Subject: Crawler for cleaning convection banks

Hello,

We clean fired heaters during shutdowns. Today our people push water lances into the convection bank by hand, and they never reach the middle rows. We want a remote-controlled tracked crawler that drives along the top tubes and aims a lance down between them. It is for our own crews, about ten a year.

It goes in through a door 260 mm square and may be 800 mm long with lance and tether off. Two people lift it, so 28 kg at most. Tube diameter and pitch change from heater to heater. The track centres must adjust remotely from 170 to 320 mm. It should drive at 5 m/min or more and stay on its row when something pushes it sideways with 100 N.

Our longest lance is 1.5 m. It weighs 2 kg with its nozzle and balances 620 mm from its threaded end. Lance and hose both have G1/4 studs, 12 mm long, that seal on a flat face, at 1,000 bar. The operator must aim from level ahead to straight down and to either side, and shift the lance at least 40 mm across to find the gap. It must hold its aim if power fails.

Nobody can see the machine, so the operator needs lit pictures ahead, behind and of the tubes below. Spray, scale and grit go everywhere; the heater is cold.

Our control case gives 48 V and 600 W through one 21 mm tether, with data and video. Its stop button has two contacts and must halt every drive despite one fault. Crews will drag a dead crawler back by the tether with 250 N. They must be able to tension the tracks on site with hand tools.

Cost matters, but a lost shift costs more: think mid-priced. Our workshop and its regular suppliers cover machining, sheet metal, welding, casting, moulding, printing, gear cutting, coatings and electronics.

Regards,
Field equipment, heater cleaning services

# The design

## What the bank and the lance ask

- **Pitch.** The lance's balance point lies at most 620 + 38.5 mm from the axis it tilts on, so a level lance asks 2 × 9.81 × 0.66 = 13 N m.
- **Roll.** With the lance out sideways, the 25 mm between the two axes adds to that: about 13.5 N m before the arm's own weight.
- **Drive.** Crawler and lance weigh about 26.5 kg, or 260 N. Grip limits the pull, not the motor: all the weight on one belt, at a friction coefficient of one, asks 260 × 0.039 = 10.1 N m at its sprockets.
- **Width.** A 260 mm door and 170 mm track centres leave at most 90 mm for each track unit.

## Four choices that set the layout

| Question | Chosen | Alternative | Why it loses |
|---|---|---|---|
| Changing the gauge | Each track pod on a straight slide with a lead screw | Swinging links | For 75 mm a side, 53 mm links swing 45° each way. They shift the pod 16 mm fore and aft and need a lock at every gauge. |
| Aiming | Roll about the crawler's length, then pitch | Turntable, then tilt | To lean a hanging lance slightly sideways, a turntable must first swing through 90°. |
| Staying on the row | Two pins lowered between the tubes | Belts shaped to the tube | Each tube diameter would need its own belts. |
| Turning the sprockets | Motor along the pod, bevel gears | Motor across the pod | The gearmotor is 126 mm long; the pod is 81 mm wide. |

## Spreading the tracks under a 230 mm deck

Each pod travels 102.5 mm, for centres of 150 to 355 mm. If both carriages shared one lane, each would have 115 mm and keep only 12.5 mm in it when spread. So they run one behind the other, in three grooved rails, and pass each other. Each is 117 mm long and keeps 95 mm in its rails at full spread.

There, with all 260 N on one pod, the load stands 62 mm outside the rail's end. That makes 16 N m, or about 170 N on the carriage's inner end. The Tr10 × 2 screw gives 460 N, where half the weight scrubbing sideways at a friction coefficient of one asks 130 N; that leaves 330 N for friction in the grooves. Its 4° lead holds without a brake down to a friction of about 0.07.

## A sealed pod

A 48 V, 100 W motor with a 79:1 gearhead drives a 2:1 bevel pair. The cross shaft turns a twelve-tooth sprocket at each edge of the belt. The drive gives 13 N m, 21 at peak. At the 38.9 mm pitch radius that is 334 N per track, and 156°/s gives 6.4 m/min.

The case closes on an O-ring cord. Each shaft exit has a lip seal behind a V-ring that keeps grit off it. A test port lets the shop draw a vacuum and find leaks before the pod gets wet.

## Aiming 1.5 m of lance

| Axis | Lance asks | Drive gives, rated | What holds it |
|---|---|---|---|
| Roll, ±180° | 13.5 N m | 21 N m | 60:1 worm gearbox |
| Pitch, 90° up and down | 13 N m | 25 N m | worm, 3.9° lead angle |
| Head slide, 50 mm | friction | 250 N | 2 mm lead screw |

The pitch drive works out as 0.11 N m × 27 × 25 at 34% efficiency. Its worm locks down to a friction of 0.064, so vibration from the jets has to be tested. The pitch axis lies 41 mm ahead of the deck's tongue, so the lance can hang straight down.

The lance block is 22 mm thick, of 420 stainless at 32 HRC. Its weakest wall, between the inlet's thread and the ribbed top, lies between radii of 6.6 and 10.1 mm. At 100 MPa the hoop stress is 100 × (10.1² + 6.6²)/(10.1² − 6.6²) = 249 MPa, against a yield of 750. The peak where the two 6 mm bores cross isn't in that figure, nor is the thread's notch; both have to be worked out for fatigue before release.

## Pins between the tubes

Each 6 mm pin sits in a 20 mm acetal bar and drops 55 mm. With 100 N at its tip, 42 mm below the bar, the pin sees 4,200/21.2 = 198 MPa. At the sleeve's mouth the lever is 137 mm and the bar sees about 10 MPa. A push at the pitch axis, with no grip from the belts, puts 100 × 504/235 = 214 N on the front pin: 425 MPa, where its steel yields at about 1,300, and 22 MPa in the bar, where acetal yields at about 65. A pin that lands on a tube stalls its motor at reduced current, and the tracks stay locked until both guides read up or down.

## Ten a year: what gets made how

No piece except the belt earns a mould. Its lugs have to match these sprockets and skids.

| Pieces | Material | Process | What it asks of the shape |
|---|---|---|---|
| Deck, brackets, motor plates | 6061 | laser, drill, tap | flat plates |
| Rear panel | 5052 | laser, bend | 3 mm inside radius |
| Pod cases, arm, roll housing, controller box | 6061 | mill | split halves or a lid, rounded pocket corners |
| Slide rails | 6061, hard-anodised | mill | constant section |
| Cover, cheek, carriages, guide towers, lead-screw blocks | PA12 | powder printing | threaded inserts; bearing seats bored afterwards |
| Sprockets, collar with roll shaft | 7075, anodised | turn, mill | few chuckings |
| Drive and pitch shafts, lance block | stainless 420 | turn or mill, harden, grind | ground seats |
| Roll gears | 42CrMo4 | turn, hob, harden | room for the hob |
| Guide bars, skids, pod covers | acetal | mill or laser | plain flat faces |
| Track belt | NBR on aramid cords | press mould | parts on its middle plane |
| Lenses | opal acrylic | laser | flat |

Motors, gearheads, bearings, seals, bevel and worm sets, lead screws, ball rail, cameras and plugs are bought.

## One tether in, 25 plugs inside

The 21 mm tether's plug has twelve poles: four for power, six for stop and data, two for video. The opening behind the sliding head stays open, so I treat the space under the cover as wet. Its steppers are IP65, and the controller sits in a gasketed box with 25 sealed sockets. Seven codings keep a plug out of a socket with another voltage or pin-out. Each drive's supply passes one contact of each of two stop channels.

The arm's three leads have spare loops for half a turn each way. Each pod's lead hangs in a loop that pays out as the tracks spread. Of the five cameras, one looks ahead, one behind and three down, two of them at the pins.

## Building and servicing it

Motor plates go onto the deck first, as the slides below it then cover some of their screws. The slides come next. The head, guides, lights and electrics follow, then the cover, and the pods last, with the cover lifted once more to plug in their leads. Box and pods are closed and tested on the bench. Each pod hangs on four M6 screws. To tension a belt, the crew spreads the tracks and takes off the outer pod cover, whose long screws come out inward; the inner screw is reached through a notch in the inner cover.

## Against the brief

| Target | Verdict |
|---|---|
| Door 260 mm square | Met: 230 × 230, tracks in, head at its home end |
| Length 800 mm | Met: about 715 with the panel's half of the tether connector |
| Mass 28 kg | To be weighed; the drawn pieces add up to about 24.5 kg. Leads, ballast, hose grip and any further guides must share the other 3.5 |
| Track centres 170–320 mm | Met as drawn: 150–355. With the guides on the pods, 170 has to be checked again |
| 5 m/min | Met: 6.4 at rated speed |
| 100 N sideways | Missed on wide lanes, see below; pin and bar hold the load, to be tested |
| 2 kg, 1.5 m lance | Met for its weight: roll has 7.5 N m over for the arm, pitch 12. Jet reaction has to be worked out from the nozzle's flow and jet angles, which we must ask you for; then it and hose drag are to be tested |
| G1/4 at 1,000 bar | To be proof-tested and cycled |
| Aim, and 40 mm shift | Travel met: level to straight down, both sides, 50 mm. Full aim is missed at narrow gauges, where the controller must limit roll, pitch and head slide, see below |
| Holds aim without power | To be tested under vibration |
| Lit pictures | Five cameras fitted; the views to be tested |
| Spray and grit | To be tested |
| 48 V, 600 W | Met at rated load: 2 × 100 W of track motors and a 144 W converter, with 256 W left for losses. Peaks to be tested: 6.3 A to each track and a full converter would ask about 750 W, so each track driver is set to draw 4.2 A at most. That makes 403 + 144 = 547 W, with 53 W left for losses |
| Stop despite one fault | To be tested fault by fault |
| 250 N on the tether | To be pull-tested: the panel's bend sees 106 MPa with half its width working, against a yield of about 190; the gland's grip is unproven |
| Tensioning on site | Met: hex keys of 2.5 and 4 mm, and 3.5 mm of take-up each way |
| Mid-priced | Not costed; bought parts and shop hours have to be priced before release |

**Weak spots, and what each needs:**

- At the narrowest gauge, with the lance out sideways and the head slid out, I estimate the righting moment at only 1.2 times the tipping moment. The controller must block any roll, pitch, head or gauge move that cuts the margin below a limit, which tilt tests must set. If a power cut costs it its count of gauge or head travel, it must assume the worst position. Keeping full aim from 170 mm up may take ballast, out of the 3.5 kg left below the mass limit; its mass and place have to be worked out from those tests.
- With the lance level ahead, about 34 N of hose pull at the lance block could tip the crawler. So the deck's rear edge has a lug, 20 mm wide with a 10 mm hole, and a wire-mesh grip on the hose is to be shackled to it. Even with 250 N straight down, the lug's root sees only 250 × 9/83 = 27 MPa, against a yield of about 240. From there a slack loop leads to the lance block. Its length and path have to be found by test, as it must follow the arm without reaching a track, and the hose still needs tending.
- On wide lanes it may slide more than half a belt's width before a pin touches a tube. The guides must ride on the pods, each pin's distance from its belt set by hand to the tube diameter; their number and the room at narrow gauges have to be worked out.

All three are estimates, to be tested on a mock bank.

The model below has the lug, but no hose grip, ballast, tipping interlock or guides on the pods. All three weak spots hold up release, and the tipping limits must first be proven on a loaded crawler.

design.py (build123d, millimetres) builds the pieces and their assembly, and ends with product, the parts list, where each made piece names the folder of its shop programs. Its other words: bodies: what moves as one, the first standing still; joins: how the copies of a body hold; cables: drawn only; order: each copy with the way it comes from, and how far; show: about six seconds of the product at work; digs: goes into the ground; yearly: how many are made in a year; spec: the ratings, loads, sizes and flows of such a product; tools: tool points with their payload; tolerances: datums, sizes and fits that matter, by piece. Part 1 of 5:

FILE: design.py
"""Tracked tube-bank cleaning crawler. The nose points to -x; the left side is -y."""
import functools
import math

from build123d import *


PX, NX, PY, NY, PZ, NZ = (1, 0, 0), (-1, 0, 0), (0, 1, 0), (0, -1, 0), (0, 0, 1), (0, 0, -1)
CUT = Mode.SUBTRACT
BOTH = (1, -1)

# Threads and screws: ISO 261, 273, 4762, 7380, 10642
PITCH = {3: 0.5, 4: 0.7, 5: 0.8, 6: 1}
CLEARANCE = {3: 3.4, 4: 4.5, 5: 5.5, 6: 6.6}
CAP_HEAD = {3: 5.5, 4: 7, 5: 8.5, 6: 10}
COUNTERBORE = {3: 6, 4: 8, 5: 10, 6: 11}
HEX_KEY = {3: 2.5, 4: 3, 5: 4, 6: 5}
SUNK_HEAD = 2.24
G14, G14_PITCH = 13.16, 1.337  # ISO 228 G1/4
BEARINGS = {"688": (8, 16, 5), "6900": (10, 22, 6), "6901": (12, 24, 6), "6001": (12, 28, 8), "6802": (15, 24, 5), "6902": (15, 28, 7), "6804": (20, 32, 7), "6805": (25, 37, 7)}
KEYWAY_DEEP = {3: (1.8, 1.4), 4: (2.5, 1.8), 5: (3, 2.3)}  # DIN 6885: in the shaft and in the hub
NEMA, NEMA_HOLES, NEMA_PILOT, NEMA_LENGTH = 42, 31, 22, 48  # NEMA 17, sealed
INSERT_LENGTH, MAGNET, SEAT_LEAD = {3: 5, 4: 8}, (6, 3), 0.4
TIGHT, GLUE_GAP, SLIP = 0.02, 0.1, 0.02  # under size for a pressed pin or ring; over size for a bonded one; off a shaft that slides into its bore
JOURNAL, SMALL_JOURNAL, END_FLOAT = 0.005, 0.004, 0.2  # on the radius of a k5 or m5 bearing journal, from 10 on and under it; spare depth in the second seat of a shaft
DOWEL_SLOT, DOWEL_PLAY = 1, 0.04  # a dowel's slot: between the centres of its ends, and its width over the pin's
DOWEL_POSITION = 0.012  # the zone of each hole where two close dowels share a load, and both stand in round holes
WASHER_T, WASHER_M4_T, SEAL_WASHER_T, COVER_RING, COVER_RING_DEEP = 0.5, 0.8, 1, (18, 1), 0.8  # ISO 7089 M3 and M4; bonded seals; the encoders' O-ring and its recess

# Deck and cover; origin on the deck's top face
DECK_Z, DECK_T, HALF_WIDTH = 135, 5, 115
DECK_FRONT, DECK_REAR, REAR_CORNER = -275, 273, 19
HOSE_LUG, HOSE_LUG_W, HOSE_HOLE = (DECK_REAR + 9, -84), 20, 10  # the grip on the lance's hose is shackled to it, so that the hose can't pull on the arm
DECK_OUTLINE = [(DECK_REAR, HALF_WIDTH - REAR_CORNER), (DECK_REAR - REAR_CORNER, HALF_WIDTH), (-248, HALF_WIDTH), (DECK_FRONT, 107), (DECK_FRONT, 96), (-323, 79)]
FAR_OUTLINE = [*DECK_OUTLINE[:2], (DECK_FRONT, HALF_WIDTH), *DECK_OUTLINE[4:]]  # square under the cheek
TONGUE_HOLES = [(x, s * y) for x, y in ((-313, 55), (-287, 70)) for s in BOTH]
COVER_FRONT, COVER_RAMP, COVER_WALL = -185, (-83, -38), 3
COVER_HIGH, COVER_LOW, SHOULDER, CORNER_FACET = 95, 89, (19, 42), 14
COVER_JOG, CHEEK_Y = -196, 86
COVER_SCREWS = [(x, s * 106) for x in (-172, 140, 240) for s in BOTH]
COVER_HOLE = 4.8  # ISO 273 coarse for M4, as the printed cover's length strays
HEAD_SLOT_Y, HEAD_SLOT_TOP = (-37, CHEEK_Y + COVER_WALL), 84  # behind the roll housing
PANEL_HALF, PANEL_T, PANEL_HIGH, PANEL_FOOT, PANEL_BEND = 74, 3, 85, 22, 3
PANEL_SCREWS = [(DECK_REAR - 16, y) for y in (-68, -23, 23, 68)]
PLUG_AT, PLUG_WINDOW, PLUG_WINDOW_R, PLUG_HOLES = (-49, 47), (26, 36), 3, (32, 66)
BACK_SHELL, BACK_SHELL_WALL, BACK_SHELL_DEEP = (28, 38), 1.5, 19  # a cup round the plug's terminals, poured full of resin
REAR_CAMERA, RANGER_AT = (10, 71), (52, 71)

# Lights
WINDOW_X, WINDOW_Z, WINDOW, SEGMENTS = 2, 14.5, (155, 14), 4
LENS, LENS_T, LIGHT_DEEP, LIGHT_EAR = (37, 15.5), 3, 10, (88, 5.5)
CELL_X = [(k - (SEGMENTS - 1) / 2) * WINDOW[0] / SEGMENTS for k in range(SEGMENTS)]
LIGHT_Y = HALF_WIDTH - COVER_WALL - 0.3
STRIP, BOARD_T, LIGHT_PAD, PAD_POTTING = (138, 12), 1.6, 4, (7.6, 8, 5)
BAR_REAR, BAR_HIGH, BAR_END_HIGH, BAR_WINDOW = -242, 15, 18, (70, 1.2, 13.3)
POST_FRONT, POST_HIGH, POST_Y, POST_BACK, POST_EDGE = -260.5, 41, -52, 6, 2
FRONT_STRIP, FRONT_BOARD_Z, FRONT_WELL, FRONT_LEAD_WAY = (138, 8), 5.8, 8.6, 27  # the board stands upright behind the lens
BAR_SCREWS = [(-251, -95), (-249, 54)]
ARM_SWING = 44  # radius of the hollow that the arm's heel rolls in, all along the slide
CHEEK_SHELF, CHEEK_HIGH, CHEEK_FIN_Y, CHEEK_FIN_LOW = 56, 93, 99.5, 77
CHEEK_FIN_HIGH = 85  # the fin ends in a land 1 wide
CHEEK_SCREWS = [(-250, 108), (-206, 108)]
CHEEK_LEADS, FRONT_CAMERA, FRONT_CAMERA_D = [(93, 80.5), (93, 67)], (101, 35), 28

# Track pod; origin at its middle, +y toward the robot's middle
POD_X, POD_Z, SPACING, SPACING_RANGE = 5, 46, 262, (150, 355)
WHEELS, BELT_W, CLEATS, SPROCKET_TEETH = 316, 50, 43, 12
AXLE = WHEELS / 2
BELT_IN, BELT_OUT, CLEAT_TOP, CLEAT_ROOT = 37, 40.5, 12.4, 13.6
BELT_PITCH = 2 * WHEELS / (CLEATS - SPROCKET_TEETH)
LUG_R, LUG_HIGH, LUG_Y, LUG_MIDDLE, SKID_T = 4, 4.5, 18, 2.5, 3  # a lug is high beyond LUG_Y, where the sprockets drive it, and low where it runs on skid and idler
LUG_AT, IDLER_R = BELT_IN - LUG_HIGH + LUG_R, BELT_IN - LUG_MIDDLE
PLY_R, PLY_T, PLY_W, PLY_NOSE = BELT_PITCH * SPROCKET_TEETH / (2 * math.pi), 1, 47, 1.5  # the cords, on the pitch line
CASE_H, CASE_W, NOSE_W, CASE_FRONT = IDLER_R - SKID_T, 26, 17.5, -133
WHEEL_ROOM, POD_HALF, MOUNT_Y = 38, 40, 41
FORK_NOSE, FORK_H, FORK_Y, TAKE_UP = -182, 14, 36, 7
JACK_Y = (CASE_W + FORK_Y) / 2
BAY_X, BAY_H, BAY_DEEP, GEAR_BAY_R, GEAR_BAY_DEEP = (-108, 117.5), 22, 22, 23.6, 14.7
CORD_R, CORD_D, CORD_GROOVE, CORD_FRONT = 25.25, 1.2, (1.6, 0.95), -112
SEAM_R, SEAM_SEAT, BOSS_D = 28.6, 14, 32
CASE_SCREWS = [(x, s * SEAM_R) for x in (-105, -45, 15, 75) for s in BOTH]
NOSE_SCREW_ANGLES = (-65, 0, 65)
CASE_SCREWS += [(AXLE + SEAM_R * math.cos(math.radians(a)), SEAM_R * math.sin(math.radians(a))) for a in NOSE_SCREW_ANGLES]
CASE_DOWELS = [(135, -SEAM_R), (-75, SEAM_R)]
POD_COVER_SCREWS = [(x, s * SEAM_R) for x in (-126, 108) for s in BOTH]
PAD_X, PAD_H, PAD_R, MOUNT_X, MOUNT_H = (-119, 95), 28.5, 6, (-114, 116), 20
FLUTES, FLUTE_PITCH, FLUTE_X, FLUTE_D, FLUTE_DEEP = 7, 7.2, (-57.5, 88.5), 6, 2
PORT_X, PORT_D, PORT_DEEP, PORT_BORE = -95, 27, 6, 20
TEST_PORT, TIE_SCREW, TIE_OUT, TIE_BACK, KEY_WAY_D = (-74, 14), (-153, 24), 13, 10, 5.5  # leak test port; where the lead's coil is tied; way for the tension screw's key
POD_COVER_R, POD_COVER_CHAMFER = 38.5, 7.5
SKID_X, SKID, SKID_SCREWS, SKID_SCREW_Y = -3, (230, 2 * (LUG_Y - 1)), (-90, 0, 90), 10
TRACK_SEAL, V_RING, V_RING_FACE_R, WEB_R = (12, 22, 4), (4, 6.8), 22, 26  # a V-ring on each boss runs on the sprocket's web: its section and the length of its body
SHAFT_HALF, SHAFT_END_D, HUB_Y, HUB_D, SPROCKET_SET_Y = 37.5, 11, 26.5, 24, 33.5
DRIVE_KEY, CROWN_KEY_Y, SPROCKET_KEY_Y = 4, (-1.5, 14.5), (SHAFT_HALF - 10, SHAFT_HALF)
BEVEL_M, BEVEL_TEETH, BEVEL_FACE, MOTOR_KEY, MOTOR_KEY_SPAN = 1.5, (15, 30), 8, 3, (5, 23)
GEARHEAD_X, GEARHEAD_PCD, GEARHEAD_PILOT, GEARHEAD_SPIGOT, MOUNT_T, MOUNT_HALF = 100, 35, 28, 2, 12, BAY_H - 0.3
MOUNT_NOSE, NEEDLE = (27, 33), (17, 23, 12)  # the nose carries a needle bearing HK 1712 right behind the pinion's teeth
TRACK_OUTPUT, KEYWAY_RELIEF = (10, 25), (13.4, 2.5)  # the gearhead's shaft; the groove that the pinion's keyway runs out in
NEEDLE_SEAT = NEEDLE[1] - 2 * TIGHT  # R7, for a drawn cup in light alloy
GEARHEAD_HOLES = [(a * GEARHEAD_PCD / 8 ** 0.5, b * GEARHEAD_PCD / 8 ** 0.5) for a in BOTH for b in BOTH]
MOUNT_SCREWS, MOUNT_DOWELS = ([(GEARHEAD_X + MOUNT_T / 2, s * z) for s in BOTH] for z in (5.5, 15))
MOUNT_SINK, MOUNT_DOWEL = 6, (5, 10)
TRACK_MOTOR_LENGTH, DRIVER_X, DRIVER_SCREW_Z = 126, -62, 15
IDLER_W, TIE_HEAD_T = 48, 1.5

# Track slides; origin under the deck, midway between them
SLIDE_X, RAIL_HIGH, GROOVE_D, LIP_R, SLIDE_PLAY = 22.5, 33, 10, 2, 0.25
RAIL_X, RAIL_LIP, RAIL_GROOVE, RAIL_END = (-102.5, -82), -85, (-88, -19), 80
MID_HALF, MID_GROOVE, MID_CHAMFER = 10.5, (9.5, -23), 0.8
RAIL_SCREWS = [(-92.5, y) for y in (-95, -45, 15, 65)]
MID_SCREWS = [(0, y) for y in (-95, -35, 35, 95)]
SCREW_AT, SCREW_D, LEAD = (-39.5, -11), 10, 2
END_BLOCK_X, END_BLOCK_HIGH, END_BLOCK_Y, DRIVE_BLOCK_Y, BLOCK_GRIP = (-67.5, -11.5), 21.5, -103, 83, 15.5
DRIVE_BLOCK = [(-11, 0), (-11, -23), (-24, -23), (-24, -28), (-56, -28), (-56, -23), (-71.5, -23), (-77.5, -14.5), (-101.5, -14.5), (-101.5, 0)]
END_BLOCK_SCREWS = [(-59.5, -109), (-19.5, -109)]
DRIVE_BLOCK_SCREWS, PULLEY_CAP_SCREWS = [(-64, 93), (-18, 93)], [(x, -y) for x, y in END_BLOCK_SCREWS]
PULLEY_CAP_Y, PULLEY_WELL = 103, 27
THRUST, THRUST_SHIM, THREAD_Y = (8, 16, 5), (11, 0.5), (END_BLOCK_Y + 4, DRIVE_BLOCK_Y - 8)  # a thrust bearing lies behind each sealed radial one, in a boss
BEARING_STACK = BEARINGS["688"][2] + THRUST_SHIM[1] + THRUST[2]
BRACKET_T, BRACKET_HALF, BRACKET_Z = 8, 80, (24, 90)
POD_SCREWS = [(x, s * 12) for x in (-60, 0, 60) for s in BOTH]
LEG_SCREW_X, LEG_SCREW_Z, LEG_PLATE = (-72, -22), (68, 83), (18, 32, 5)
LEG_SCREWS = [(x, z) for x in LEG_SCREW_X for z in LEG_SCREW_Z]
LEG_T, LEG_LOW, LEG_SLEEVE, SLAB_Z, SLAB_X = 14, 59, 10, (-34, -22.3), (-81.7, -11)
STROKE = ((SPACING - SPACING_RANGE[0]) / 2, (SPACING_RANGE[1] - SPACING) / 2)
BRACKET_Y = MOUNT_Y - SPACING / 2
CARRIAGE_END = DRIVE_BLOCK_Y - STROKE[0]
NUT_BOSS, NUT_D, NUT_HOLES, NUT_FLANGE = 20, 14, 22, 4
NUT_FLOAT, NUT_SLEEVE = 0.4, (4.2, NUT_FLANGE + 0.1)  # the nut floats on two sleeves, so that the carriage's play doesn't bend the screw
NUT_Y = CARRIAGE_END - (DRIVE_BLOCK_Y - THREAD_Y[1]) - 0.5 - NUT_BOSS
CARRIAGE_MAGNET = (-73, -40)
MOTOR_Z, SPREAD_MOTOR_Y, MOTOR_PLATE_T, MOTOR_PLATE_FEET = 23, 76, 8, 14
MOTOR_SHIFT = 0.75  # each way, to tension the belt or to line the head's screw up with its nut
BELT_Y, PULLEY_TEETH, GT2 = 96, (16, 30), 2

# Head slide
HEAD_RAIL_X, HEAD_RAIL_Y, HEAD_TRAVEL = -208, (-94, 85), 50
MGN_RAIL, MGN_BLOCK, MGN_HOLES = (12, 8), (27, 45, 13), 20  # MGN12H
HEAD_RAIL_SCREWS = [(HEAD_RAIL_X, y) for y in (-80, -30, 20, 70)]
HEAD_BLOCKS_Y = (-12, 56)
RAIL_STOP_X, RAIL_STOP_HIGH, RAIL_STOP_SCREWS, BUFFER = (-240, -186), 17.5, [(-233, -107), (-194, -104)], (10, 6)
SADDLE_T, SADDLE_X, SADDLE_Y = 5, (-238, -188), (HEAD_RAIL_Y[0] + BUFFER[1] + HEAD_TRAVEL, 80)
SADDLE_SCREWS = [(-232, -22), (-232, 62), (-193.5, 16.5), (-193.5, 27.5)]
HEAD_SCREW_X, HEAD_MOTOR_Y, HEAD_SCREW_LENGTH, LUG_T, HEAD_NUT_HOLES = -158, -52, 140, 12, 16
HEAD_SWITCH, HEAD_STOP, STOP_SLEEVE = (-144, 74), (-176.5, 85), (10, 15)

# Roll housing; origin on the roll axis, in the plane between its halves
ROLL_AT = (-213.5, -2, 191)
HOUSING_T, HOUSING_Y, HOUSING_Z = 27, (-40, 87), (DECK_Z + MGN_BLOCK[2] + SADDLE_T - ROLL_AT[2], 35)
HOUSING_BOLTS = [(20, 28.5), (78.5, 27), (78.5, -29), (-31, -29)]
HOUSING_DOWELS, NUT_TRAP = [(-31, 26), (64, -31)], (7.4, 6)
LEAD_IN, LEAD_OUT, LEAD_D, LEAD_SQUEEZE, GROMMET_T = (44, 21), (67, 19), 5, 0.8, 4
GROMMET, SPLIT_GROMMET = (8, 11), (10.5, 12.6)  # hole and flange; an M8 plug passes the split one's hole
LEAD_CHAMBER, LEAD_WALL, DRAIN_AT, DRAIN_D = ((37, 74), (12, 28)), 4, (43, 13.6), 3  # the lead crosses the housing in a drained chamber, walled off from the gears
LEAD_GLAND, LEAD_GLAND_THREAD = 10, 5  # M10 x 1
ROLL_M, ROLL_TEETH, ROLL_FACE, PINION_ANGLE = 1, (16, 56), 12, -11
ROLL_PINION = tuple(ROLL_M * sum(ROLL_TEETH) / 2 * f(math.radians(PINION_ANGLE)) for f in (math.cos, math.sin))
ROLL_BAY, ROLL_BAY_R, ROLL_PIN_X, ROLL_SEAL = (-13, 10), 29.6, 4.8, (25, 35, 6)
ROLL_MOTOR_PILOT, ROLL_MOTOR_EARS, ROLL_WORM_CENTRES, ROLL_MOTOR_LENGTH = 28, [(27, 8), (27, -12), (8, -26)], 20, 54
PINION_TAIL, PINION_KEY_X = (12, 32), (14, 30)  # keyed in the gearbox's hollow output
COLLAR_D, COLLAR_X, COLLAR_GRIP = 54, (-48, -27.5), 12.5
COLLAR_SCREWS, COLLAR_DOWELS = [(18, 8), (18, -8), (6, -19)], [(6, 8), (11, -13)]  # all in the arm's far half, so that the near one comes off as a lid
ENCODER_D, ENCODER_T, ENCODER_EARS, ENCODER_TURN = 22, 7, 20, 45

# Arm; origin on the pitch axis, in the plane between its halves
PITCH_AT, PITCH_POSE = (-364, ROLL_AT[1], 166), 4
ARM_HALF, ARM_REAR, ARM_AXIS_Z = 25, ROLL_AT[0] + COLLAR_X[0] - PITCH_AT[0], ROLL_AT[2] - PITCH_AT[2]
ARM_HEEL = (ARM_REAR - 14.5, -10)  # the underside ends level, to roll over the light bar
ARM_OUTLINE = [(ARM_REAR, 52.5), (-22, 47), (-48.5, 32.5), (-23.5, -25), (14, -25), (76, -16), ARM_HEEL, (ARM_REAR, ARM_HEEL[1])]
ARM_SCREWS = [(5, -18, 40.5), (4, 94, 42.5), (5, 70, -10)]
ARM_DOWELS = [(-34, 28), (92, -3)]
ARM_EDGE, HEAD_ROOM = 0.5, 0.5  # the radius that breaks the outline's corners; a counterbore's size over its screw's head
ARM_BOSS, PITCH_SEAL, SPLASH_WASHER_T, WHEEL_BAY_DEEP = (30, 4), (15, 24, 7), 0.8, 13
WORM_M, WORM_D, WORM_TEETH, WORM_HALF, WHEEL_FACE = 1.5, 22, 25, 9, 14  # a lead angle of 3.9 degrees, which locks down to a friction of 0.064
WORM_Z, WHEEL_RIM = (WORM_D + WORM_M * WORM_TEETH) / 2, WORM_M * (WORM_TEETH / 2 + 1.4)
FRONT_BLOCK, REAR_BLOCK = ((-20, -14), 16, 6.5), ((16.5, 27), 19, 15)  # span along the worm, half width, half height
POCKET_PLAY = 0.08  # of each block in its pocket; the worm's thrust seats it on the wall behind it
WORM_SHIM, WORM_END_PLAY = (6.05, 12, 0.5), 0.05  # DIN 988; chosen at assembly, 0.25 to 0.75 in steps of 0.05, to leave 0.03 to 0.08 of end play
PITCH_GEARHEAD, PITCH_MOTOR, PITCH_MOTOR_HOLES = (32, 30), (35, 31), 18.4
ARM_LEAD, WIRE_POCKET = (72, 7), ((58, 86), (0, 16))  # the pitch lead's gland, and the pocket for the wires under the motor
NOSE_SWITCH_Y, NOSE_SWITCH_R, HOME_MAGNET, HOME_GAP = 11, 17.5, (3, 6), 1.5  # a Hall switch, blind to the aluminium and bronze round it, reads a magnet in the wheel's hub
NOSE_ANGLE = math.degrees(math.atan2(ARM_OUTLINE[3][0] - ARM_OUTLINE[2][0], ARM_OUTLINE[2][1] - ARM_OUTLINE[3][1]))
NOSE_WAY = (-math.cos(math.radians(NOSE_ANGLE)), 0, -math.sin(math.radians(NOSE_ANGLE)))
NOSE_R = ARM_OUTLINE[2][0] * NOSE_WAY[0] + ARM_OUTLINE[2][1] * NOSE_WAY[2]
PITCH_SHAFT_Y, KEY, WHEEL_KEY_Y, BLOCK_KEY_Y = (-44, 20), 5, (-6, 12), -30
KEY_DEEP, CARRIER_SPIGOT, CARRIER_HEAD = KEYWAY_DEEP[KEY][0], (8, 4), (10, 4.3)  # an aluminium carrier holds the encoder's magnet clear of the steel shaft
BLOCK_HALF, BLOCK_Y, BLOCK_T, BLOCK_CORNER = 38.5, (-75, -30), 22, (8, 5.5)
BLOCK_MID = sum(BLOCK_Y) / 2
LANCE_KG, LANCE_MIDDLE = 2, 660  # the longest lance with its nozzle, which isn't fitted
RIBS, RIB_PITCH, RIB_D, RIB_DEEP, WATER_D = 4, 8, 10, 0.9, 6
WATER_THREAD, WATER_CORE, WATER_FLOOR, BLOCK_EDGE = 12.5, 11.8, 15.5, 1  # ports to ISO 1179-1 G1/4, for studs 12 long
WATER_POINT = WATER_FLOOR + WATER_CORE / 2 * math.tan(math.radians(31))

# Guides; origin on the deck's top face, in the middle of the bar
GUIDE_X, GUIDE_BAR, GUIDE_Z, GUIDE_STROKE, GUIDE_TIP = -95, 20, (-85, 83), 55, 8
SLEEVE, SLEEVE_Z, GUIDE_STOP_Z, GUIDE_PIN = 28, (-45, 55), 11, (6, 80)
STOP_RIB = (3, 3.5, 16)  # height, width and length of the rib that carries the stop pin, in the bar's groove
GUIDE_PIN_DEEP = GUIDE_TIP + GUIDE_PIN[1] - DECK_Z - GUIDE_Z[0]
RACK_M, GUIDE_TEETH, GUIDE_MOTOR_Y = 1, 20, -19
GUIDE_GEARHEAD, GUIDE_GEARHEAD_HOLES = (36, 28), 28 / math.sqrt(2)
RACK_X = GUIDE_BAR / 2 - RACK_M
GUIDE_PINION_X = RACK_X + RACK_M * GUIDE_TEETH / 2
RACK_GAPS = [MOTOR_Z + k * math.pi * RACK_M for k in range(-3, 20)]
TOWER_SCREWS, TOWER_FOOT, TOWER_FOOT_BACK = [(-11.5, 22), (-11.5, -22), (35, 22), (35, -7)], 8.5, -17
SWITCH_D, SWITCH_LENGTH, GUIDE_SWITCH_X = 6.5, 16, 1.5
GUIDE_SWITCH_Z = {"down": MOTOR_Z, "up": MOTOR_Z + GUIDE_STROKE}

# Electrics
BOX_AT, BOX, BOX_WALL, BOX_POSTS = (204, 0), (92, 190, 25), 3, [(a * 39, b * 88) for a in BOTH for b in BOTH]
BOX_FLOOR, BOARD_LEDGE, GASKET_T, GASKET_GAP, LID_T, GAP_PAD = 5, (3, 16), 3, 2, 5, (70, 130, 3.5)
BOARD, BOARD_Z, BOARD_HOLE, BOARD_HOLES = (80, 160), 8, 3.2, [(a * 35, b * 76) for a in BOTH for b in BOTH]
LID_Z = BOX[2] + GASKET_GAP
MOTOR_ROW, DRIVER_ROW, SENSOR_ROW, SUPPLY_ROW, TETHER_LANE = -34.5, -22.5, -3, 33, 40.5  # on the board, whose +x points to the nose; the tether's lead passes between the plugs
DRIVER_PITCH, DRIVER_HIGH, DRIVER_PAD, DRIVER_SQUEEZE = 21, 12.6, (8, 148, 2), 0.4  # a rib of the lid presses a gap pad on the stepper drivers
RIB_LOW = BOARD_Z + BOARD_T + DRIVER_HIGH + DRIVER_PAD[2] - DRIVER_SQUEEZE
MOTOR_PLUGS = {"pitch": -63, "roll": -42, "left spread": -21, "rear guide": 0, "front guide": 25, "right spread": 53, "head": 66}
SENSOR_PLUGS = dict(zip(("right light", "front light", "pitch home", "pitch encoder", "roll encoder", "head home", "left home", "front switches", "right home", "rear switches", "left light"), (*range(-69, 28, 12), 54, 66)))
SIGNAL_PLUGS = {"video": -9, "ranger": 5, "stop and bus": 19}
POWER_PLUGS = {"right track": -60, "converter": -27, "tether": TETHER_LANE, "left track": 66}
TRACK_LEAD_D = 7
THICK_LEADS = {"converter": 6, "stop and bus": 4, "pitch": LEAD_D, "pitch encoder": LEAD_D, "pitch home": LEAD_D}
PLUGS = {name: (x, y, THICK_LEADS.get(name, d)) for row, x, d in ((MOTOR_PLUGS, MOTOR_ROW, 4), (SENSOR_PLUGS, SENSOR_ROW, 3), (SIGNAL_PLUGS, SUPPLY_ROW, 3), (POWER_PLUGS, SUPPLY_ROW, TRACK_LEAD_D)) for name, y in row.items()}
# No plug fits a socket of another voltage or pin-out. M8 x 1 to IEC 61076-2-104, M12 x 1 to -101 (A-coded) and -111 (L- and T-coded)
CODINGS = {  # thread; the pins' diameter, their circle's radius and their angles on it, by number (None in the middle); the key's width and angle; the leads that have it
    "M8": (8, 1, 1.7, {1: 106, 2: 37, 3: -106, 4: -37}, None, list(MOTOR_PLUGS)),
    "M8 3-pole": (8, 1, 1.7, {1: 90, 3: -90, 4: 0}, None, ["video", "ranger", *(name for name in SENSOR_PLUGS if "light" in name)]),
    "M8 5-pole": (8, 1, 1.7, {1: 144, 2: 0, 3: -144, 4: 72, 5: -72}, (0.6, 180), [name for name in SENSOR_PLUGS if "light" not in name]),
    "M8 6-pole": (8, 0.6, 1.7, {1: -135, 2: 135, 3: 67, 4: 0, 5: -67, 6: None}, (1, 180), ["stop and bus"]),
    "M12": (12, 1.5, 2.9, {1: -135, 2: 135, 3: 45, 4: -45}, (1.2, 90), ["left track", "right track"]),
    "M12 L": (12, 1.5, 2.9, {1: -162, 2: 126, 3: 54, 4: -18}, (2.4, -90), ["tether"]),
    "M12 A": (12, 1, 2.5, {1: -135, 2: 135, 3: 45, 4: -45, 5: None}, (1.6, 180), ["converter"])}
CODING = {name: coding for coding, (*_, leads) in CODINGS.items() for name in leads}
SOCKETS = {m: [PLUGS[name][:2] for name in PLUGS if CODINGS[CODING[name]][0] == m] for m in (8, 12)}
SOCKET, PIN_LENGTH, SOCKET_KEY = {8: (5.4, 9.5, 2, 7), 12: (9, 15, 3, 11)}, 3.5, 0.6  # the insert's diameter; the shell's hexagon, its height, and the top of its thread
PLUG_TOP, ELBOWS = 31, {"M12": (42, 0, 28), "M12 L": (-35, 0, 23), "M12 A": (35, 0, 23)}  # where the lead leaves a straight M8 plug and an angled M12 one
CONVERTER_AT, VIDEO_AT, MODULE, MODULE_EARS = (60, 40), (-12, -52), (58, 50, 22), 31
CAMERA_THREAD, RANGER_THREAD, FLOOR_CAMERA = 12, 18, (-124, 0)
PIN_CAMERA_Y, PIN_CAMERA_TILT = 40, 17  # beside each guide a camera looks between the pods at the spot where the pin lands
WEDGE_D, WEDGE_HIGH, WEDGE_SLOT, WEDGE_SPIGOT, CAMERA_NUT = 21, 7.5, (15.5, 17.5, 4), 2, (17, 4)
POD_GLANDS = [(-120, -38), (-120, 45)]


# Features
HOLES = []  # the hole table of the pieces, for their programs


def along_x(x):
    """The sketch plane for (y, z) at x."""
    return Plane.YZ.offset(x)


def along_y(y):
    """The sketch plane for (x, z) at y."""
    return Plane.XZ.offset(-y)


def along_z(z):
    return Plane.XY.offset(z)


def frame(point, up, x=None):
    """A place whose z points along up."""
    return Location(Plane(origin=point, z_dir=up, x_dir=x or (PY if abs(up[0]) > 0.5 else PX)))


def rect(u, v, radius=0, mode=Mode.ADD):
    """A rectangle between two spans."""
    with Locations((sum(u) / 2, sum(v) / 2)):
        sides = abs(u[1] - u[0]), abs(v[1] - v[0])
        RectangleRounded(*sides, radius, mode=mode) if radius else Rectangle(*sides, mode=mode)


def disc(u, v, radius, mode=Mode.ADD):
    with Locations((u, v)):
        Circle(radius, mode=mode)


def slot(a, b, width, mode=Mode.ADD):
    """A round-ended slot between two centres."""
    with Locations(((a[0] + b[0]) / 2, (a[1] + b[1]) / 2)):
        SlotCenterToCenter(math.dist(a, b), width, math.degrees(math.atan2(b[1] - a[1], b[0] - a[0])), mode=mode)


def outline(points, mode=Mode.ADD):
    turn = sum(a[0] * b[1] - a[1] * b[0] for a, b in zip(points, [*points[1:], points[0]]))
    Polygon(*(points if turn > 0 else points[::-1]), align=None, mode=mode)


def corners(sketch, points):
    """The sketch's vertices nearest to the points."""
    return [min(sketch.vertices(), key=lambda v: math.dist((v.X, v.Y), p)) for p in points]


def block(x, y, z, mode=Mode.ADD):
    """A box between three spans."""
    with Locations((sum(x) / 2, sum(y) / 2, sum(z) / 2)):
        Box(abs(x[1] - x[0]), abs(y[1] - y[0]), abs(z[1] - z[0]), mode=mode)


def rod(point, way, d, length, mode=Mode.ADD):
    add(Solid.make_cylinder(d / 2, length, Plane(origin=point, z_dir=way)), mode=mode)


def turned(profile):
    """A solid of revolution about z from (radius, z) points."""
    profile = [p for p, before in zip(profile, [profile[-1], *profile]) if math.dist(p, before) > 1e-6]
    return Solid.revolve(Face(Wire.make_polygon([(r, 0, z) for r, z in profile])), 360, Axis.Z)


def pm(half):
    return -half, half


def hole(points, way, d, depth, blind=False, tap=0, pitch=0, ream=False, bore=None, sink=0, lead=0):
    """Holes from the points along way. tap: the thread's length; bore: a counterbore (diameter, depth); sink: a countersink's diameter; lead: a chamfer at the mouth."""
    core = round((d - pitch) * 20) / 20 if tap else d
    drilled = depth + 3 * pitch if tap and blind else depth
    wall = [(bore[0] / 2, 0), (bore[0] / 2, bore[1]), (d / 2, bore[1])] if bore else [(sink / 2, 0), (d / 2, (sink - d) / 2)] if sink else [(d / 2 + lead, 0), (d / 2, lead)]
    wall += [(d / 2, depth), (core / 2 if blind else d / 2, depth), (core / 2 if blind else d / 2, drilled)]
    cutter = turned([(0, 0), *wall, (0, drilled + (core / 2 * math.tan(math.radians(31)) if blind and not ream else 0))])
    add([cutter.moved(frame(p, way)) for p in points], mode=CUT)
    HOLES.extend(dict(at=tuple(p), way=tuple(way), d=d, core=core, depth=drilled, blind=blind, tap=tap, pitch=pitch, ream=ream, bore=bore, sink=sink, lead=lead) for p in points)


def tapped(points, way, m, depth, blind=True, pitch=None):
    hole(points, way, m, depth, blind, tap=depth, pitch=pitch or PITCH[m])


def passing(points, way, m, depth, bore=0, sunk=False):
    """Clearance holes for a screw, counterbored so deep, or countersunk."""
    hole(points, way, CLEARANCE[m], depth, bore=(COUNTERBORE[m], bore) if bore else None, sink=SUNK_HEAD * m if sunk else 0)


def seat(point, way, d, depth):
    """An H7 seat with a flat shoulder and a lead-in."""
    hole([point], way, d, depth, True, ream=True, lead=SEAT_LEAD)


def dowelled(points, way, d, depth, tight=False):
    """Blind reamed holes for dowels: tight in one half, H7 in the other."""
    hole(points, way, d - TIGHT * tight, depth, True)
    for entry in HOLES[-len(points):]:
        entry["ream"] = "blind"


def dowel_pair(points, way, d, depth, tight):
    """Two dowels are tight in one half. The other half is placed by an H7 hole on the first, and clocked by a slot on the second, so that their distance may stray."""
    dowelled(points if tight else points[:1], way, d, depth, tight)
    if not tight:
        mouth = Plane(origin=points[1], x_dir=Vector(points[0]) - Vector(points[1]), z_dir=way)
        with BuildSketch(mouth, mode=Mode.PRIVATE) as plan:
            SlotCenterToCenter(DOWEL_SLOT, d + DOWEL_PLAY)
        extrude(plan.sketch, depth, way, mode=CUT)
        HOLES.append({**HOLES[-1], "at": points[1], "d": d + DOWEL_PLAY, "ends": [tuple(mouth.from_local_coords((x, 0, 0))) for x in pm(DOWEL_SLOT / 2)]})


def insert_holes(points, way, m):
    hole(points, way, m + 1, INSERT_LENGTH[m] + 2, True)


def involute_half(module, teeth, radius, backlash):
    """Half a tooth's angle at that radius; 20 degree involute."""
    pitch_r, angle = module * teeth / 2, math.radians(20)
    there = math.acos(min(pitch_r * math.cos(angle) / radius, 1))
    return (math.pi * module / 2 - backlash) / (2 * pitch_r) + math.tan(angle) - angle - math.tan(there) + there


def gear_face(module, teeth, backlash, tip=None):
    """A spur gear's section, with a tooth on +x."""
    pitch_r = module * teeth / 2
    tip, root = tip or pitch_r + module, pitch_r - 1.25 * module
    start = max(root, pitch_r * math.cos(math.radians(20)))
    flank = [(r, involute_half(module, teeth, r, backlash)) for r in (start, (start + tip) / 2, tip)]
    edges = []
    for k in range(teeth):
        spot = lambda r, a: Vector(r * math.cos(a + 2 * math.pi * k / teeth), r * math.sin(a + 2 * math.pi * k / teeth))
        foot, step = flank[0][1], 2 * math.pi / teeth
        edges += [Edge.make_three_point_arc(*(spot(r, -a) for r, a in flank)), Edge.make_three_point_arc(spot(tip, -flank[2][1]), spot(tip, 0), spot(tip, flank[2][1])),
                  Edge.make_three_point_arc(*(spot(r, a) for r, a in flank[::-1])), Edge.make_three_point_arc(spot(root, foot), spot(root, step / 2), spot(root, step - foot))]
        if start > root:
            edges += [Edge.make_line(spot(root, s * foot), spot(start, s * foot)) for s in BOTH]
    return Face(Wire.combine(edges)[0])


def opposite(points, centre=SLIDE_X):
    """Slide points on the deck, and those of the slide that is turned round."""
    return [(centre + s * x, s * y) for s in BOTH for x, y in points]


def at_z(points, z):
    return [(x, y, z) for x, y in points]


def at_y(points, y):
    return [(x, y, z) for x, z in points]


def at_x(points, x):
    return [(x, y, z) for y, z in points]


def square(side, centre=(0, 0)):
    return [(centre[0] + a * side / 2, centre[1] + b * side / 2) for a in BOTH for b in BOTH]


# Deck and covers
SPREAD_PLATE = (SCREW_AT[0], SPREAD_MOTOR_Y + MOTOR_PLATE_T / 2)
MOTOR_PLATE_SCREWS = opposite([(SPREAD_PLATE[0] + s * MOTOR_PLATE_FEET / 2, SPREAD_PLATE[1]) for s in BOTH]) + [(HEAD_SCREW_X + s * MOTOR_PLATE_FEET / 2, HEAD_MOTOR_Y + MOTOR_PLATE_T / 2) for s in BOTH]
TOWER_DECK_SCREWS = opposite([(GUIDE_X - SLIDE_X + x, y) for x, y in TOWER_SCREWS])
LIGHT_SCREWS = [(WINDOW_X + a * LIGHT_EAR[0], b * (LIGHT_Y - LIGHT_DEEP / 2)) for a in BOTH for b in BOTH]
MODULE_SCREWS = [(x, y + s * MODULE_EARS) for x, y in (CONVERTER_AT, VIDEO_AT) for s in BOTH]
BOX_SCREWS = [(BOX_AT[0] + x, BOX_AT[1] + y) for x, y in BOX_POSTS]
SPREAD_SWITCHES = opposite([(CARRIAGE_MAGNET[0], CARRIAGE_MAGNET[1] + STROKE[0])])
HOLDER_SCREWS = [(HEAD_SWITCH[0] + 8, HEAD_SWITCH[1] + s * 11) for s in BOTH]


def make_deck():
    with BuildPart() as deck:
        with BuildSketch():
            outline(FAR_OUTLINE + [(x, -y) for x, y in DECK_OUTLINE[::-1]])
            slot((DECK_REAR - 10, HOSE_LUG[1]), HOSE_LUG, HOSE_LUG_W)
            disc(*HOSE_LUG, HOSE_HOLE / 2, CUT)
            with Locations(opposite([(GUIDE_X - SLIDE_X, 0)])):  # guide sleeves
                Rectangle(SLEEVE + 0.6, SLEEVE + 0.6, mode=CUT)
            with Locations(opposite([(SCREW_AT[0], BELT_Y)])):  # toothed belts
                RectangleRounded(27, 11, 2, mode=CUT)
            with Locations(opposite([(GUIDE_X - SLIDE_X, PIN_CAMERA_Y)])):  # tilted cameras
                RectangleRounded(*WEDGE_SLOT, mode=CUT)
        extrude(amount=-DECK_T)
        hole(at_z(TONGUE_HOLES, 0), NZ, CLEARANCE[6], DECK_T)
        hole(at_z(COVER_SCREWS, 0), NZ, COVER_HOLE, DECK_T)
        passing(at_z(CHEEK_SCREWS + BAR_SCREWS + HEAD_RAIL_SCREWS + BOX_SCREWS, 0), NZ, 4, DECK_T)
        passing(at_z(opposite(RAIL_SCREWS) + [(SLIDE_X + x, y) for x, y in MID_SCREWS], 0), NZ, 5, DECK_T, sunk=True)
        passing(at_z(MOTOR_PLATE_SCREWS, -DECK_T), PZ, 4, DECK_T, sunk=True)
        tapped(at_z(opposite(END_BLOCK_SCREWS + DRIVE_BLOCK_SCREWS + PULLEY_CAP_SCREWS) + TOWER_DECK_SCREWS + LIGHT_SCREWS + MODULE_SCREWS + PANEL_SCREWS + RAIL_STOP_SCREWS + HOLDER_SCREWS, 0), NZ, 4, DECK_T, False)
        tapped(at_z([HEAD_STOP], 0), NZ, 5, DECK_T, False)
        tapped(at_z([FLOOR_CAMERA], 0), NZ, CAMERA_THREAD, DECK_T, False, pitch=1)
        tapped(at_z(POD_GLANDS, 0), NZ, 12, DECK_T, False, pitch=1.5)  # M12 glands
        hole(at_z(SPREAD_SWITCHES, 0), NZ, SWITCH_D + 0.1, DECK_T)
    return deck.part


def make_camera_wedge():
    """Two of them, one on each face of the deck, tilt a camera; its spigot in the deck's slot aims it. The origin is in the middle of that slot"""
    wide, long, corner = WEDGE_SLOT
    top = Plane.XY.rotated((-PIN_CAMERA_TILT, 0, 0)).offset(WEDGE_HIGH)
    with BuildPart() as wedge:
        with BuildSketch(top):
            Circle(WEDGE_D / 2)
        extrude(amount=-2 * WEDGE_HIGH)
        split(bisect_by=along_z(DECK_T / 2))
        with BuildSketch(along_z(DECK_T / 2)):
            RectangleRounded(wide - 0.4, long - 0.4, corner)
        extrude(amount=-WEDGE_SPIGOT)
        with BuildSketch(top):
            Circle(CAMERA_THREAD / 2 + 0.2)
        extrude(amount=-2 * WEDGE_HIGH, mode=CUT)
    return wedge.part


def cover_section(high, wall=0):
    """The cover's section across x, or the room inside it."""
    lean = math.atan2(*SHOULDER)
    side, top = HALF_WIDTH - wall, high - wall
    half = [(side, -wall), (side, high - SHOULDER[1] - wall * math.tan(lean / 2)), (HALF_WIDTH - SHOULDER[0] - wall * math.tan(math.pi / 4 - lean / 2), top)]
    return half + [(-y, z) for y, z in half[::-1]]


def cover_body(wall=0):
    """The faceted body: a high front, a ramp, a low rear with bevelled corners."""
    stations = [(COVER_JOG - wall, COVER_HIGH), (COVER_RAMP[0], COVER_HIGH), (COVER_RAMP[1], COVER_LOW), (DECK_REAR - wall, COVER_LOW)]
    with BuildPart(mode=Mode.PRIVATE) as body:
        add(Solid.make_loft([Wire.make_polygon(at_x(cover_section(high, wall), x)) for x, high in stations], ruled=True))
        inward = wall * math.sqrt(2)
        for s in BOTH:
            with BuildSketch(along_z(-5)):
                outline([(DECK_REAR - REAR_CORNER - inward - 10, s * (HALF_WIDTH + 10)), (DECK_REAR + 10, s * (HALF_WIDTH + 10)), (DECK_REAR + 10, s * (HALF_WIDTH - REAR_CORNER - inward - 10))])
            extrude(amount=COVER_HIGH + 10, mode=CUT)
            low, top = COVER_LOW - CORNER_FACET, COVER_LOW  # a facet between the bevel and the roof
            a, b = Vector(DECK_REAR - REAR_CORNER, s * HALF_WIDTH, low), Vector(DECK_REAR, s * (HALF_WIDTH - REAR_CORNER), low)
            c = Vector(DECK_REAR - REAR_CORNER - 2, s * (HALF_WIDTH - SHOULDER[0]), top)
            out = (c - a).cross(b - a).normalized() * s
            split(bisect_by=Plane(origin=a - out * wall, z_dir=out), keep=Keep.BOTTOM)
    return body.part


def make_cover():
    with BuildPart() as cover:
        add(cover_body())
        add(cover_body(COVER_WALL), mode=CUT)
        with BuildSketch(along_x(COVER_FRONT)):  # front wall
            outline(cover_section(COVER_HIGH))
        extrude(amount=COVER_WALL, dir=PX)
        block((COVER_JOG - 1, COVER_FRONT), (-HALF_WIDTH - 1, CHEEK_Y), (-1, COVER_HIGH + 1), CUT)
        block((COVER_JOG, COVER_FRONT), (CHEEK_Y, CHEEK_Y + COVER_WALL), (0, COVER_HIGH - 1))
        block((COVER_FRONT, COVER_FRONT + COVER_WALL), HEAD_SLOT_Y, (0, HEAD_SLOT_TOP), CUT)
        with BuildSketch(along_x(COVER_FRONT)):  # way for the cheek's leads
            outline(cover_section(COVER_HIGH, COVER_WALL))
            rect((-HALF_WIDTH, HEAD_SLOT_Y[1]), (-5, COVER_HIGH), mode=CUT)
        extrude(amount=COVER_WALL, dir=PX, mode=CUT)
        for x in (-20, 110, 190):  # roof ribs
            block((x - 1, x + 1), pm(HALF_WIDTH - SHOULDER[0]), (COVER_LOW - COVER_WALL - 3, COVER_LOW - 1))
        block((DECK_REAR - 10, DECK_REAR + 1), pm(PANEL_HALF + 0.5), (-1, PANEL_HIGH + 0.5), CUT)
        block((DECK_REAR - 0.5, DECK_REAR + 1), pm(HALF_WIDTH), (-1, COVER_HIGH), CUT)
        with BuildSketch(along_y(0)):
            with Locations((WINDOW_X, WINDOW_Z)):
                Rectangle(*WINDOW)
        extrude(amount=HALF_WIDTH + 1, both=True, mode=CUT)
        with BuildSketch():  # screw bosses
            for x, y in COVER_SCREWS:
                disc(x, y, 5.5)
                rect((x - 5.5, x + 5.5), (y, math.copysign(HALF_WIDTH - 1, y)))
        extrude(amount=14)
        insert_holes(at_z(COVER_SCREWS, 0), PZ, 4)
    return cover.part

def make_cheek():
    """The far cheek: it holds the front camera and leads two cables out to the arm."""
    front = ROLL_AT[0] - HOUSING_T
    with BuildPart() as cheek:
        with BuildSketch(along_x(DECK_FRONT)):
            outline(cover_section(COVER_HIGH))
            rect((CHEEK_Y, HALF_WIDTH), (0, CHEEK_HIGH), mode=Mode.INTERSECT)
        extrude(amount=COVER_JOG - 0.5 - DECK_FRONT, dir=PX)
        with BuildSketch(along_x(front + 4)):  # hollow
            outline(cover_section(COVER_HIGH, COVER_WALL))
            rect((CHEEK_Y + COVER_WALL, HALF_WIDTH), (0, CHEEK_HIGH - COVER_WALL), mode=Mode.INTERSECT)
        extrude(amount=50, dir=PX, mode=CUT)
        block((DECK_FRONT + 8, front + 4), (CHEEK_Y + COVER_WALL, HALF_WIDTH - COVER_WALL), (0, CHEEK_SHELF - COVER_WALL), CUT)
        block((DECK_FRONT, front), (CHEEK_Y, CHEEK_FIN_Y), (CHEEK_SHELF, COVER_HIGH), CUT)
        with BuildSketch(along_y(CHEEK_Y)):
            outline([(DECK_FRONT, CHEEK_FIN_LOW), (front - 4, CHEEK_HIGH), (DECK_FRONT, CHEEK_HIGH)])
        extrude(amount=HALF_WIDTH - CHEEK_Y, dir=PY, mode=CUT)
        block((DECK_FRONT, front), (CHEEK_Y, HALF_WIDTH), (CHEEK_FIN_HIGH, COVER_HIGH), CUT)
        for x, y in CHEEK_SCREWS:
            rod((x, y, 0), PZ, 11, 14)
        insert_holes(at_z(CHEEK_SCREWS, 0), PZ, 4)
        hole(at_x(CHEEK_LEADS, front), PX, SPLIT_GROMMET[0], GROMMET_T)
        hole(at_x(CHEEK_LEADS, front + GROMMET_T), PX, SPLIT_GROMMET[0] + 1.2, COVER_JOG - front)  # way for the leads' plugs
        hole(at_x([FRONT_CAMERA], DECK_FRONT), PX, CAMERA_THREAD + 0.2, 8)
        block((DECK_FRONT + 8, DECK_FRONT + FRONT_LEAD_WAY), (CHEEK_Y, CHEEK_Y + COVER_WALL), (0, 10), CUT)  # lead of the front light
    return cheek.part


def arm_swing(grow=0, mode=CUT):
    """The room in (y, z) that the arm's heel takes as the head slides and rolls."""
    slot(*[(ROLL_AT[1] - slid, ROLL_AT[2] - DECK_Z) for slid in (0, HEAD_TRAVEL)], 2 * (ARM_SWING + grow), mode)


def front_window(play=0):
    """The front light's opening in (y, z), under the hollow that the arm swings through."""
    rect(pm(BAR_WINDOW[0] - play), (BAR_WINDOW[1] + play, BAR_WINDOW[2] - play))
    arm_swing(1.5 + play)


def make_light_bar():
    axis_y, axis_z = ROLL_AT[1], ROLL_AT[2] - DECK_Z
    with BuildPart() as bar:
        with BuildSketch(along_y(-HALF_WIDTH)):
            outline([(DECK_FRONT, 0), (DECK_FRONT, BAR_END_HIGH), (POST_FRONT, BAR_END_HIGH), (POST_FRONT, POST_HIGH), (BAR_REAR - POST_BACK, POST_HIGH), (BAR_REAR, POST_HIGH - POST_BACK), (BAR_REAR, 0)])
        extrude(amount=HALF_WIDTH + POST_Y, dir=PY)
        block((DECK_FRONT, BAR_REAR), (POST_Y, CHEEK_Y - 0.3), (0, BAR_HIGH))
        block((DECK_FRONT, POST_FRONT), (axis_y - HEAD_TRAVEL - ARM_HALF - 1, POST_Y), (BAR_HIGH, POST_HIGH), CUT)
        rod((POST_FRONT, axis_y - HEAD_TRAVEL, axis_z), PX, COLLAR_D + 2, BAR_REAR - POST_FRONT, CUT)  # room for the collar
        with BuildSketch(along_x(DECK_FRONT)):
            arm_swing(mode=Mode.ADD)
        extrude(amount=POST_FRONT - DECK_FRONT, dir=PX, mode=CUT)
        with BuildSketch():
            outline([(x, -y) for x, y in (DECK_OUTLINE[2], DECK_OUTLINE[3], (DECK_FRONT, HALF_WIDTH))])
        extrude(amount=POST_HIGH, mode=CUT)
        chamfer(bar.edges().group_by(Axis.Z)[-1].sort_by(Axis.Y)[0], POST_EDGE)
        with BuildSketch(along_x(DECK_FRONT)):
            front_window()
        extrude(amount=FRONT_WELL, dir=PX, mode=CUT)
        block((DECK_FRONT + FRONT_WELL, DECK_FRONT + FRONT_LEAD_WAY), (FRONT_STRIP[0] / 2 - 8, CHEEK_Y), (BAR_WINDOW[1], 10), CUT)  # way for the lead
        insert_holes(at_z(BAR_SCREWS, 0), PZ, 4)
    return bar.part


def make_front_lens():
    with BuildPart() as lens:
        with BuildSketch():
            front_window(0.1)
        extrude(amount=LENS_T)
    return lens.part


def make_side_light():
    """Four lit cells, each behind its lens; the face is at y = 0."""
    with BuildPart() as light:
        block(pm(WINDOW[0] / 2 + 3), (0, LIGHT_DEEP), (0, WINDOW_Z + WINDOW[1] / 2 + 3))
        block(pm(LIGHT_EAR[0] + 5), (0, LIGHT_DEEP), (0, LIGHT_EAR[1]))
        for size, deep in (((LENS[0] + 0.2, LENS[1] + 0.2), LENS_T), ((LENS[0] - 2, STRIP[1] - 2), LIGHT_DEEP - BOARD_T)):
            with BuildSketch(along_y(0)):
                with Locations([(x, WINDOW_Z) for x in CELL_X]):
                    Rectangle(*size)
            extrude(amount=deep, dir=PY, mode=CUT)
        block(pm(STRIP[0] / 2 + 0.2), (LIGHT_DEEP - BOARD_T, LIGHT_DEEP), (WINDOW_Z - STRIP[1] / 2 - 0.2, WINDOW_Z + STRIP[1] / 2 + 0.2), CUT)
        passing([(s * LIGHT_EAR[0], LIGHT_DEEP / 2, LIGHT_EAR[1]) for s in BOTH], NZ, 4, LIGHT_EAR[1])
    return light.part


def make_side_lens():
    with BuildPart() as lens:
        with BuildSketch():
            Rectangle(*LENS)
        extrude(amount=LENS_T)
    return lens.part


def make_light_board():
    with BuildPart() as board:
        with BuildSketch():
            Rectangle(*STRIP)
        extrude(amount=BOARD_T)
    return board.part


def make_front_light_board():
    with BuildPart() as board:
        with BuildSketch():
            Rectangle(*FRONT_STRIP)
        extrude(amount=BOARD_T)
    return board.part


def make_rail_stop():
    with BuildPart() as stop:
        block(RAIL_STOP_X, (-HALF_WIDTH, HEAD_RAIL_Y[0]), (0, RAIL_STOP_HIGH))
        hole(at_z(RAIL_STOP_SCREWS[:1], RAIL_STOP_HIGH), NZ, CLEARANCE[4], RAIL_STOP_HIGH, bore=(COUNTERBORE[4], 6))
        hole(at_z(RAIL_STOP_SCREWS[1:], RAIL_STOP_HIGH), NZ, CLEARANCE[4], RAIL_STOP_HIGH, bore=(12, 6))
        hole([(HEAD_RAIL_X - 4, RAIL_STOP_SCREWS[0][1], RAIL_STOP_HIGH)], NZ, 5, 8, True)
        block((HEAD_RAIL_X - 8, HEAD_RAIL_X + 4), (HEAD_RAIL_Y[0] - 5, HEAD_RAIL_Y[0] - 2), (RAIL_STOP_HIGH - 2, RAIL_STOP_HIGH), CUT)
    return stop.part


def make_rear_panel():
    """A bent plate that leads the tether's pull into the deck; the rear face is at x = 0."""
    with BuildPart() as panel:
        with BuildSketch(along_y(0)) as section:
            outline([(0, 0), (0, PANEL_HIGH), (-PANEL_T, PANEL_HIGH), (-PANEL_T, PANEL_T), (-PANEL_FOOT, PANEL_T), (-PANEL_FOOT, 0)])
            fillet(corners(section, [(0, 0)]), PANEL_BEND + PANEL_T)
            fillet(corners(section, [(-PANEL_T, PANEL_T)]), PANEL_BEND)
        extrude(amount=PANEL_HALF, both=True)
        with BuildSketch(along_x(0)):
            with Locations(PLUG_AT):
                RectangleRounded(*PLUG_WINDOW, PLUG_WINDOW_R)
        extrude(amount=PANEL_T, dir=NX, mode=CUT)
        tapped(at_x(PLUG_SCREWS, 0), NX, 3, PANEL_T, False)
        tapped(at_x([REAR_CAMERA], 0), NX, CAMERA_THREAD, PANEL_T, False, pitch=1)
        tapped(at_x([RANGER_AT], 0), NX, RANGER_THREAD, PANEL_T, False, pitch=1)
        passing([(x - DECK_REAR, y, PANEL_T) for x, y in PANEL_SCREWS], NZ, 4, PANEL_T)
    return panel.part


PLUG_SCREWS = [(PLUG_AT[0] + a * PLUG_HOLES[0] / 2, PLUG_AT[1] + b * PLUG_HOLES[1] / 2) for a in BOTH for b in BOTH]


def make_back_shell():
    """Bonded to the panel's inner face, at z = 0"""
    with BuildPart() as shell:
        with BuildSketch():
            RectangleRounded(*(side + 2 * BACK_SHELL_WALL for side in BACK_SHELL), PLUG_WINDOW_R + BACK_SHELL_WALL)
            RectangleRounded(*BACK_SHELL, PLUG_WINDOW_R, mode=CUT)
        extrude(amount=-BACK_SHELL_DEEP)
    return shell.part


# Track pod
FLUTE_Z = [(k - (FLUTES - 1) / 2) * FLUTE_PITCH for k in range(FLUTES)]


def belt_spot(k):
    """Where the belt's k-th cleat stands: its wheel's centre, or the point on the line between them, and its way outward."""
    half = SPROCKET_TEETH / 2
    run, k = WHEELS / BELT_PITCH, k % CLEATS
    if k <= run:
        return AXLE - k * BELT_PITCH, 90
    if k <= run + half:
        return -AXLE, 90 + (k - run) * 180 / half
    if k <= 2 * run + half:
        return -AXLE + (k - run - half) * BELT_PITCH, 270
    return AXLE, 270 + (k - 2 * run - half) * 180 / half


def ply_section(mode=Mode.ADD):
    with BuildSketch(along_y(0), mode=Mode.PRIVATE) as band:
        SlotCenterToCenter(WHEELS, 2 * PLY_R + PLY_T)
        SlotCenterToCenter(WHEELS, 2 * PLY_R - PLY_T, mode=CUT)
    extrude(band.sketch, PLY_W / 2, both=True, mode=mode)


def make_belt_cords():
    """An endless ply of 34 aramid cords. It carries the pull: 540 N stretch it by 0.06%."""
    with BuildPart() as ply:
        ply_section()
    return ply.part


def make_track_belt():
    """Moulded round its cords, which lie on the mould's winding noses; these leave a groove between the lugs"""
    spots = lambda shift: [Location((x, 0), angle) for x, angle in (belt_spot(k + shift) for k in range(CLEATS))]
    with BuildSketch() as cleat:
        outline([(BELT_OUT - 1.5, -CLEAT_ROOT / 2), (POD_Z, -CLEAT_TOP / 2), (POD_Z, CLEAT_TOP / 2), (BELT_OUT - 1.5, CLEAT_ROOT / 2)])
        fillet(cleat.vertices().group_by(Axis.X)[-1], 0.8)
    with BuildSketch() as lug:  # drive lug
        disc(LUG_AT, 0, LUG_R)
        rect((LUG_AT, LUG_AT + LUG_R), pm(LUG_R), mode=CUT)
        rect((LUG_AT, BELT_IN + 0.5), pm(LUG_R))
    with BuildSketch() as nose:
        rect((BELT_IN - 1, PLY_R), pm(PLY_NOSE / 2))
    with BuildPart() as belt:
        with BuildSketch(along_y(0)):
            SlotCenterToCenter(WHEELS, 2 * BELT_OUT)
            SlotCenterToCenter(WHEELS, 2 * BELT_IN, mode=CUT)
            with Locations(spots(0)):
                add(cleat.sketch)
                add(lug.sketch)
            with Locations(spots(0.5)):
                add(nose.sketch, mode=CUT)
        extrude(amount=BELT_W / 2, both=True)
        with BuildSketch(along_y(0)):  # skids and idler run in this lane, and the high lugs keep the belt on them
            SlotCenterToCenter(WHEELS, 2 * IDLER_R)
        extrude(amount=LUG_Y, both=True, mode=CUT)
        ply_section(CUT)
    return belt.part


def cord_path(grow=0):
    """The outline that the case's O-ring cord follows, in (x, z)."""
    rect((CORD_FRONT - grow, AXLE), pm(CORD_R + grow), 8 + grow)
    rect((0, AXLE), pm(CORD_R + grow))
    disc(AXLE, 0, CORD_R + grow)


@functools.cache
def case_half(side):
    """What both halves of a pod's case share; side is the way of y from the parting face."""
    out = (0, side, 0)
    with BuildPart(mode=Mode.PRIVATE) as case:
        with BuildSketch(along_y(0)):
            rect((CASE_FRONT, AXLE), pm(CASE_H))
            disc(AXLE, 0, CASE_H)
            disc(-AXLE, 0, WHEEL_ROOM, CUT)
        extrude(amount=CASE_W, dir=out)
        rod((AXLE, side * NOSE_W, 0), out, 2 * WHEEL_ROOM, CASE_W, CUT)
        rod((AXLE, side * NOSE_W, 0), out, BOSS_D, CASE_W - NOSE_W)
        with BuildSketch(along_y(side * CASE_W)):  # fork for the idler's axle
            rect((FORK_NOSE, PORT_X), pm(FORK_H), 3)
            slot((-AXLE - TAKE_UP / 2, 0), (-AXLE + TAKE_UP / 2, 0), 12.2, CUT)
        extrude(amount=FORK_Y - CASE_W, dir=out)
        with BuildSketch(along_y(0)):
            rect(BAY_X, pm(BAY_H), 5.5)
        extrude(amount=BAY_DEEP, dir=out, mode=CUT)
        with BuildSketch(along_y(0)):
            rect((BAY_X[1] - 10, AXLE), pm(BAY_H))
            disc(AXLE, 0, GEAR_BAY_R)
        extrude(amount=GEAR_BAY_DEEP, dir=out, mode=CUT)
    return case.part


def case_holes(side):
    out, back = (0, side, 0), (0, -side, 0)
    _, outer, wide = BEARINGS["6901"]
    seat((AXLE, side * GEAR_BAY_DEEP, 0), out, outer, wide + END_FLOAT * (side < 0))
    hole([(AXLE, side * (GEAR_BAY_DEEP + wide), 0)], out, 19, CASE_W - GEAR_BAY_DEEP - wide)
    seat((AXLE, side * CASE_W, 0), back, *TRACK_SEAL[1:])
    dowel_pair(at_y(CASE_DOWELS, 0), out, 3, 7, tight=side > 0)
    passing(at_y(POD_COVER_SCREWS, 0), out, 3, CASE_W)
    passing([(FORK_NOSE, side * JACK_Y, 0)], PX, 5, -AXLE - TAKE_UP / 2 - 4 - FORK_NOSE)
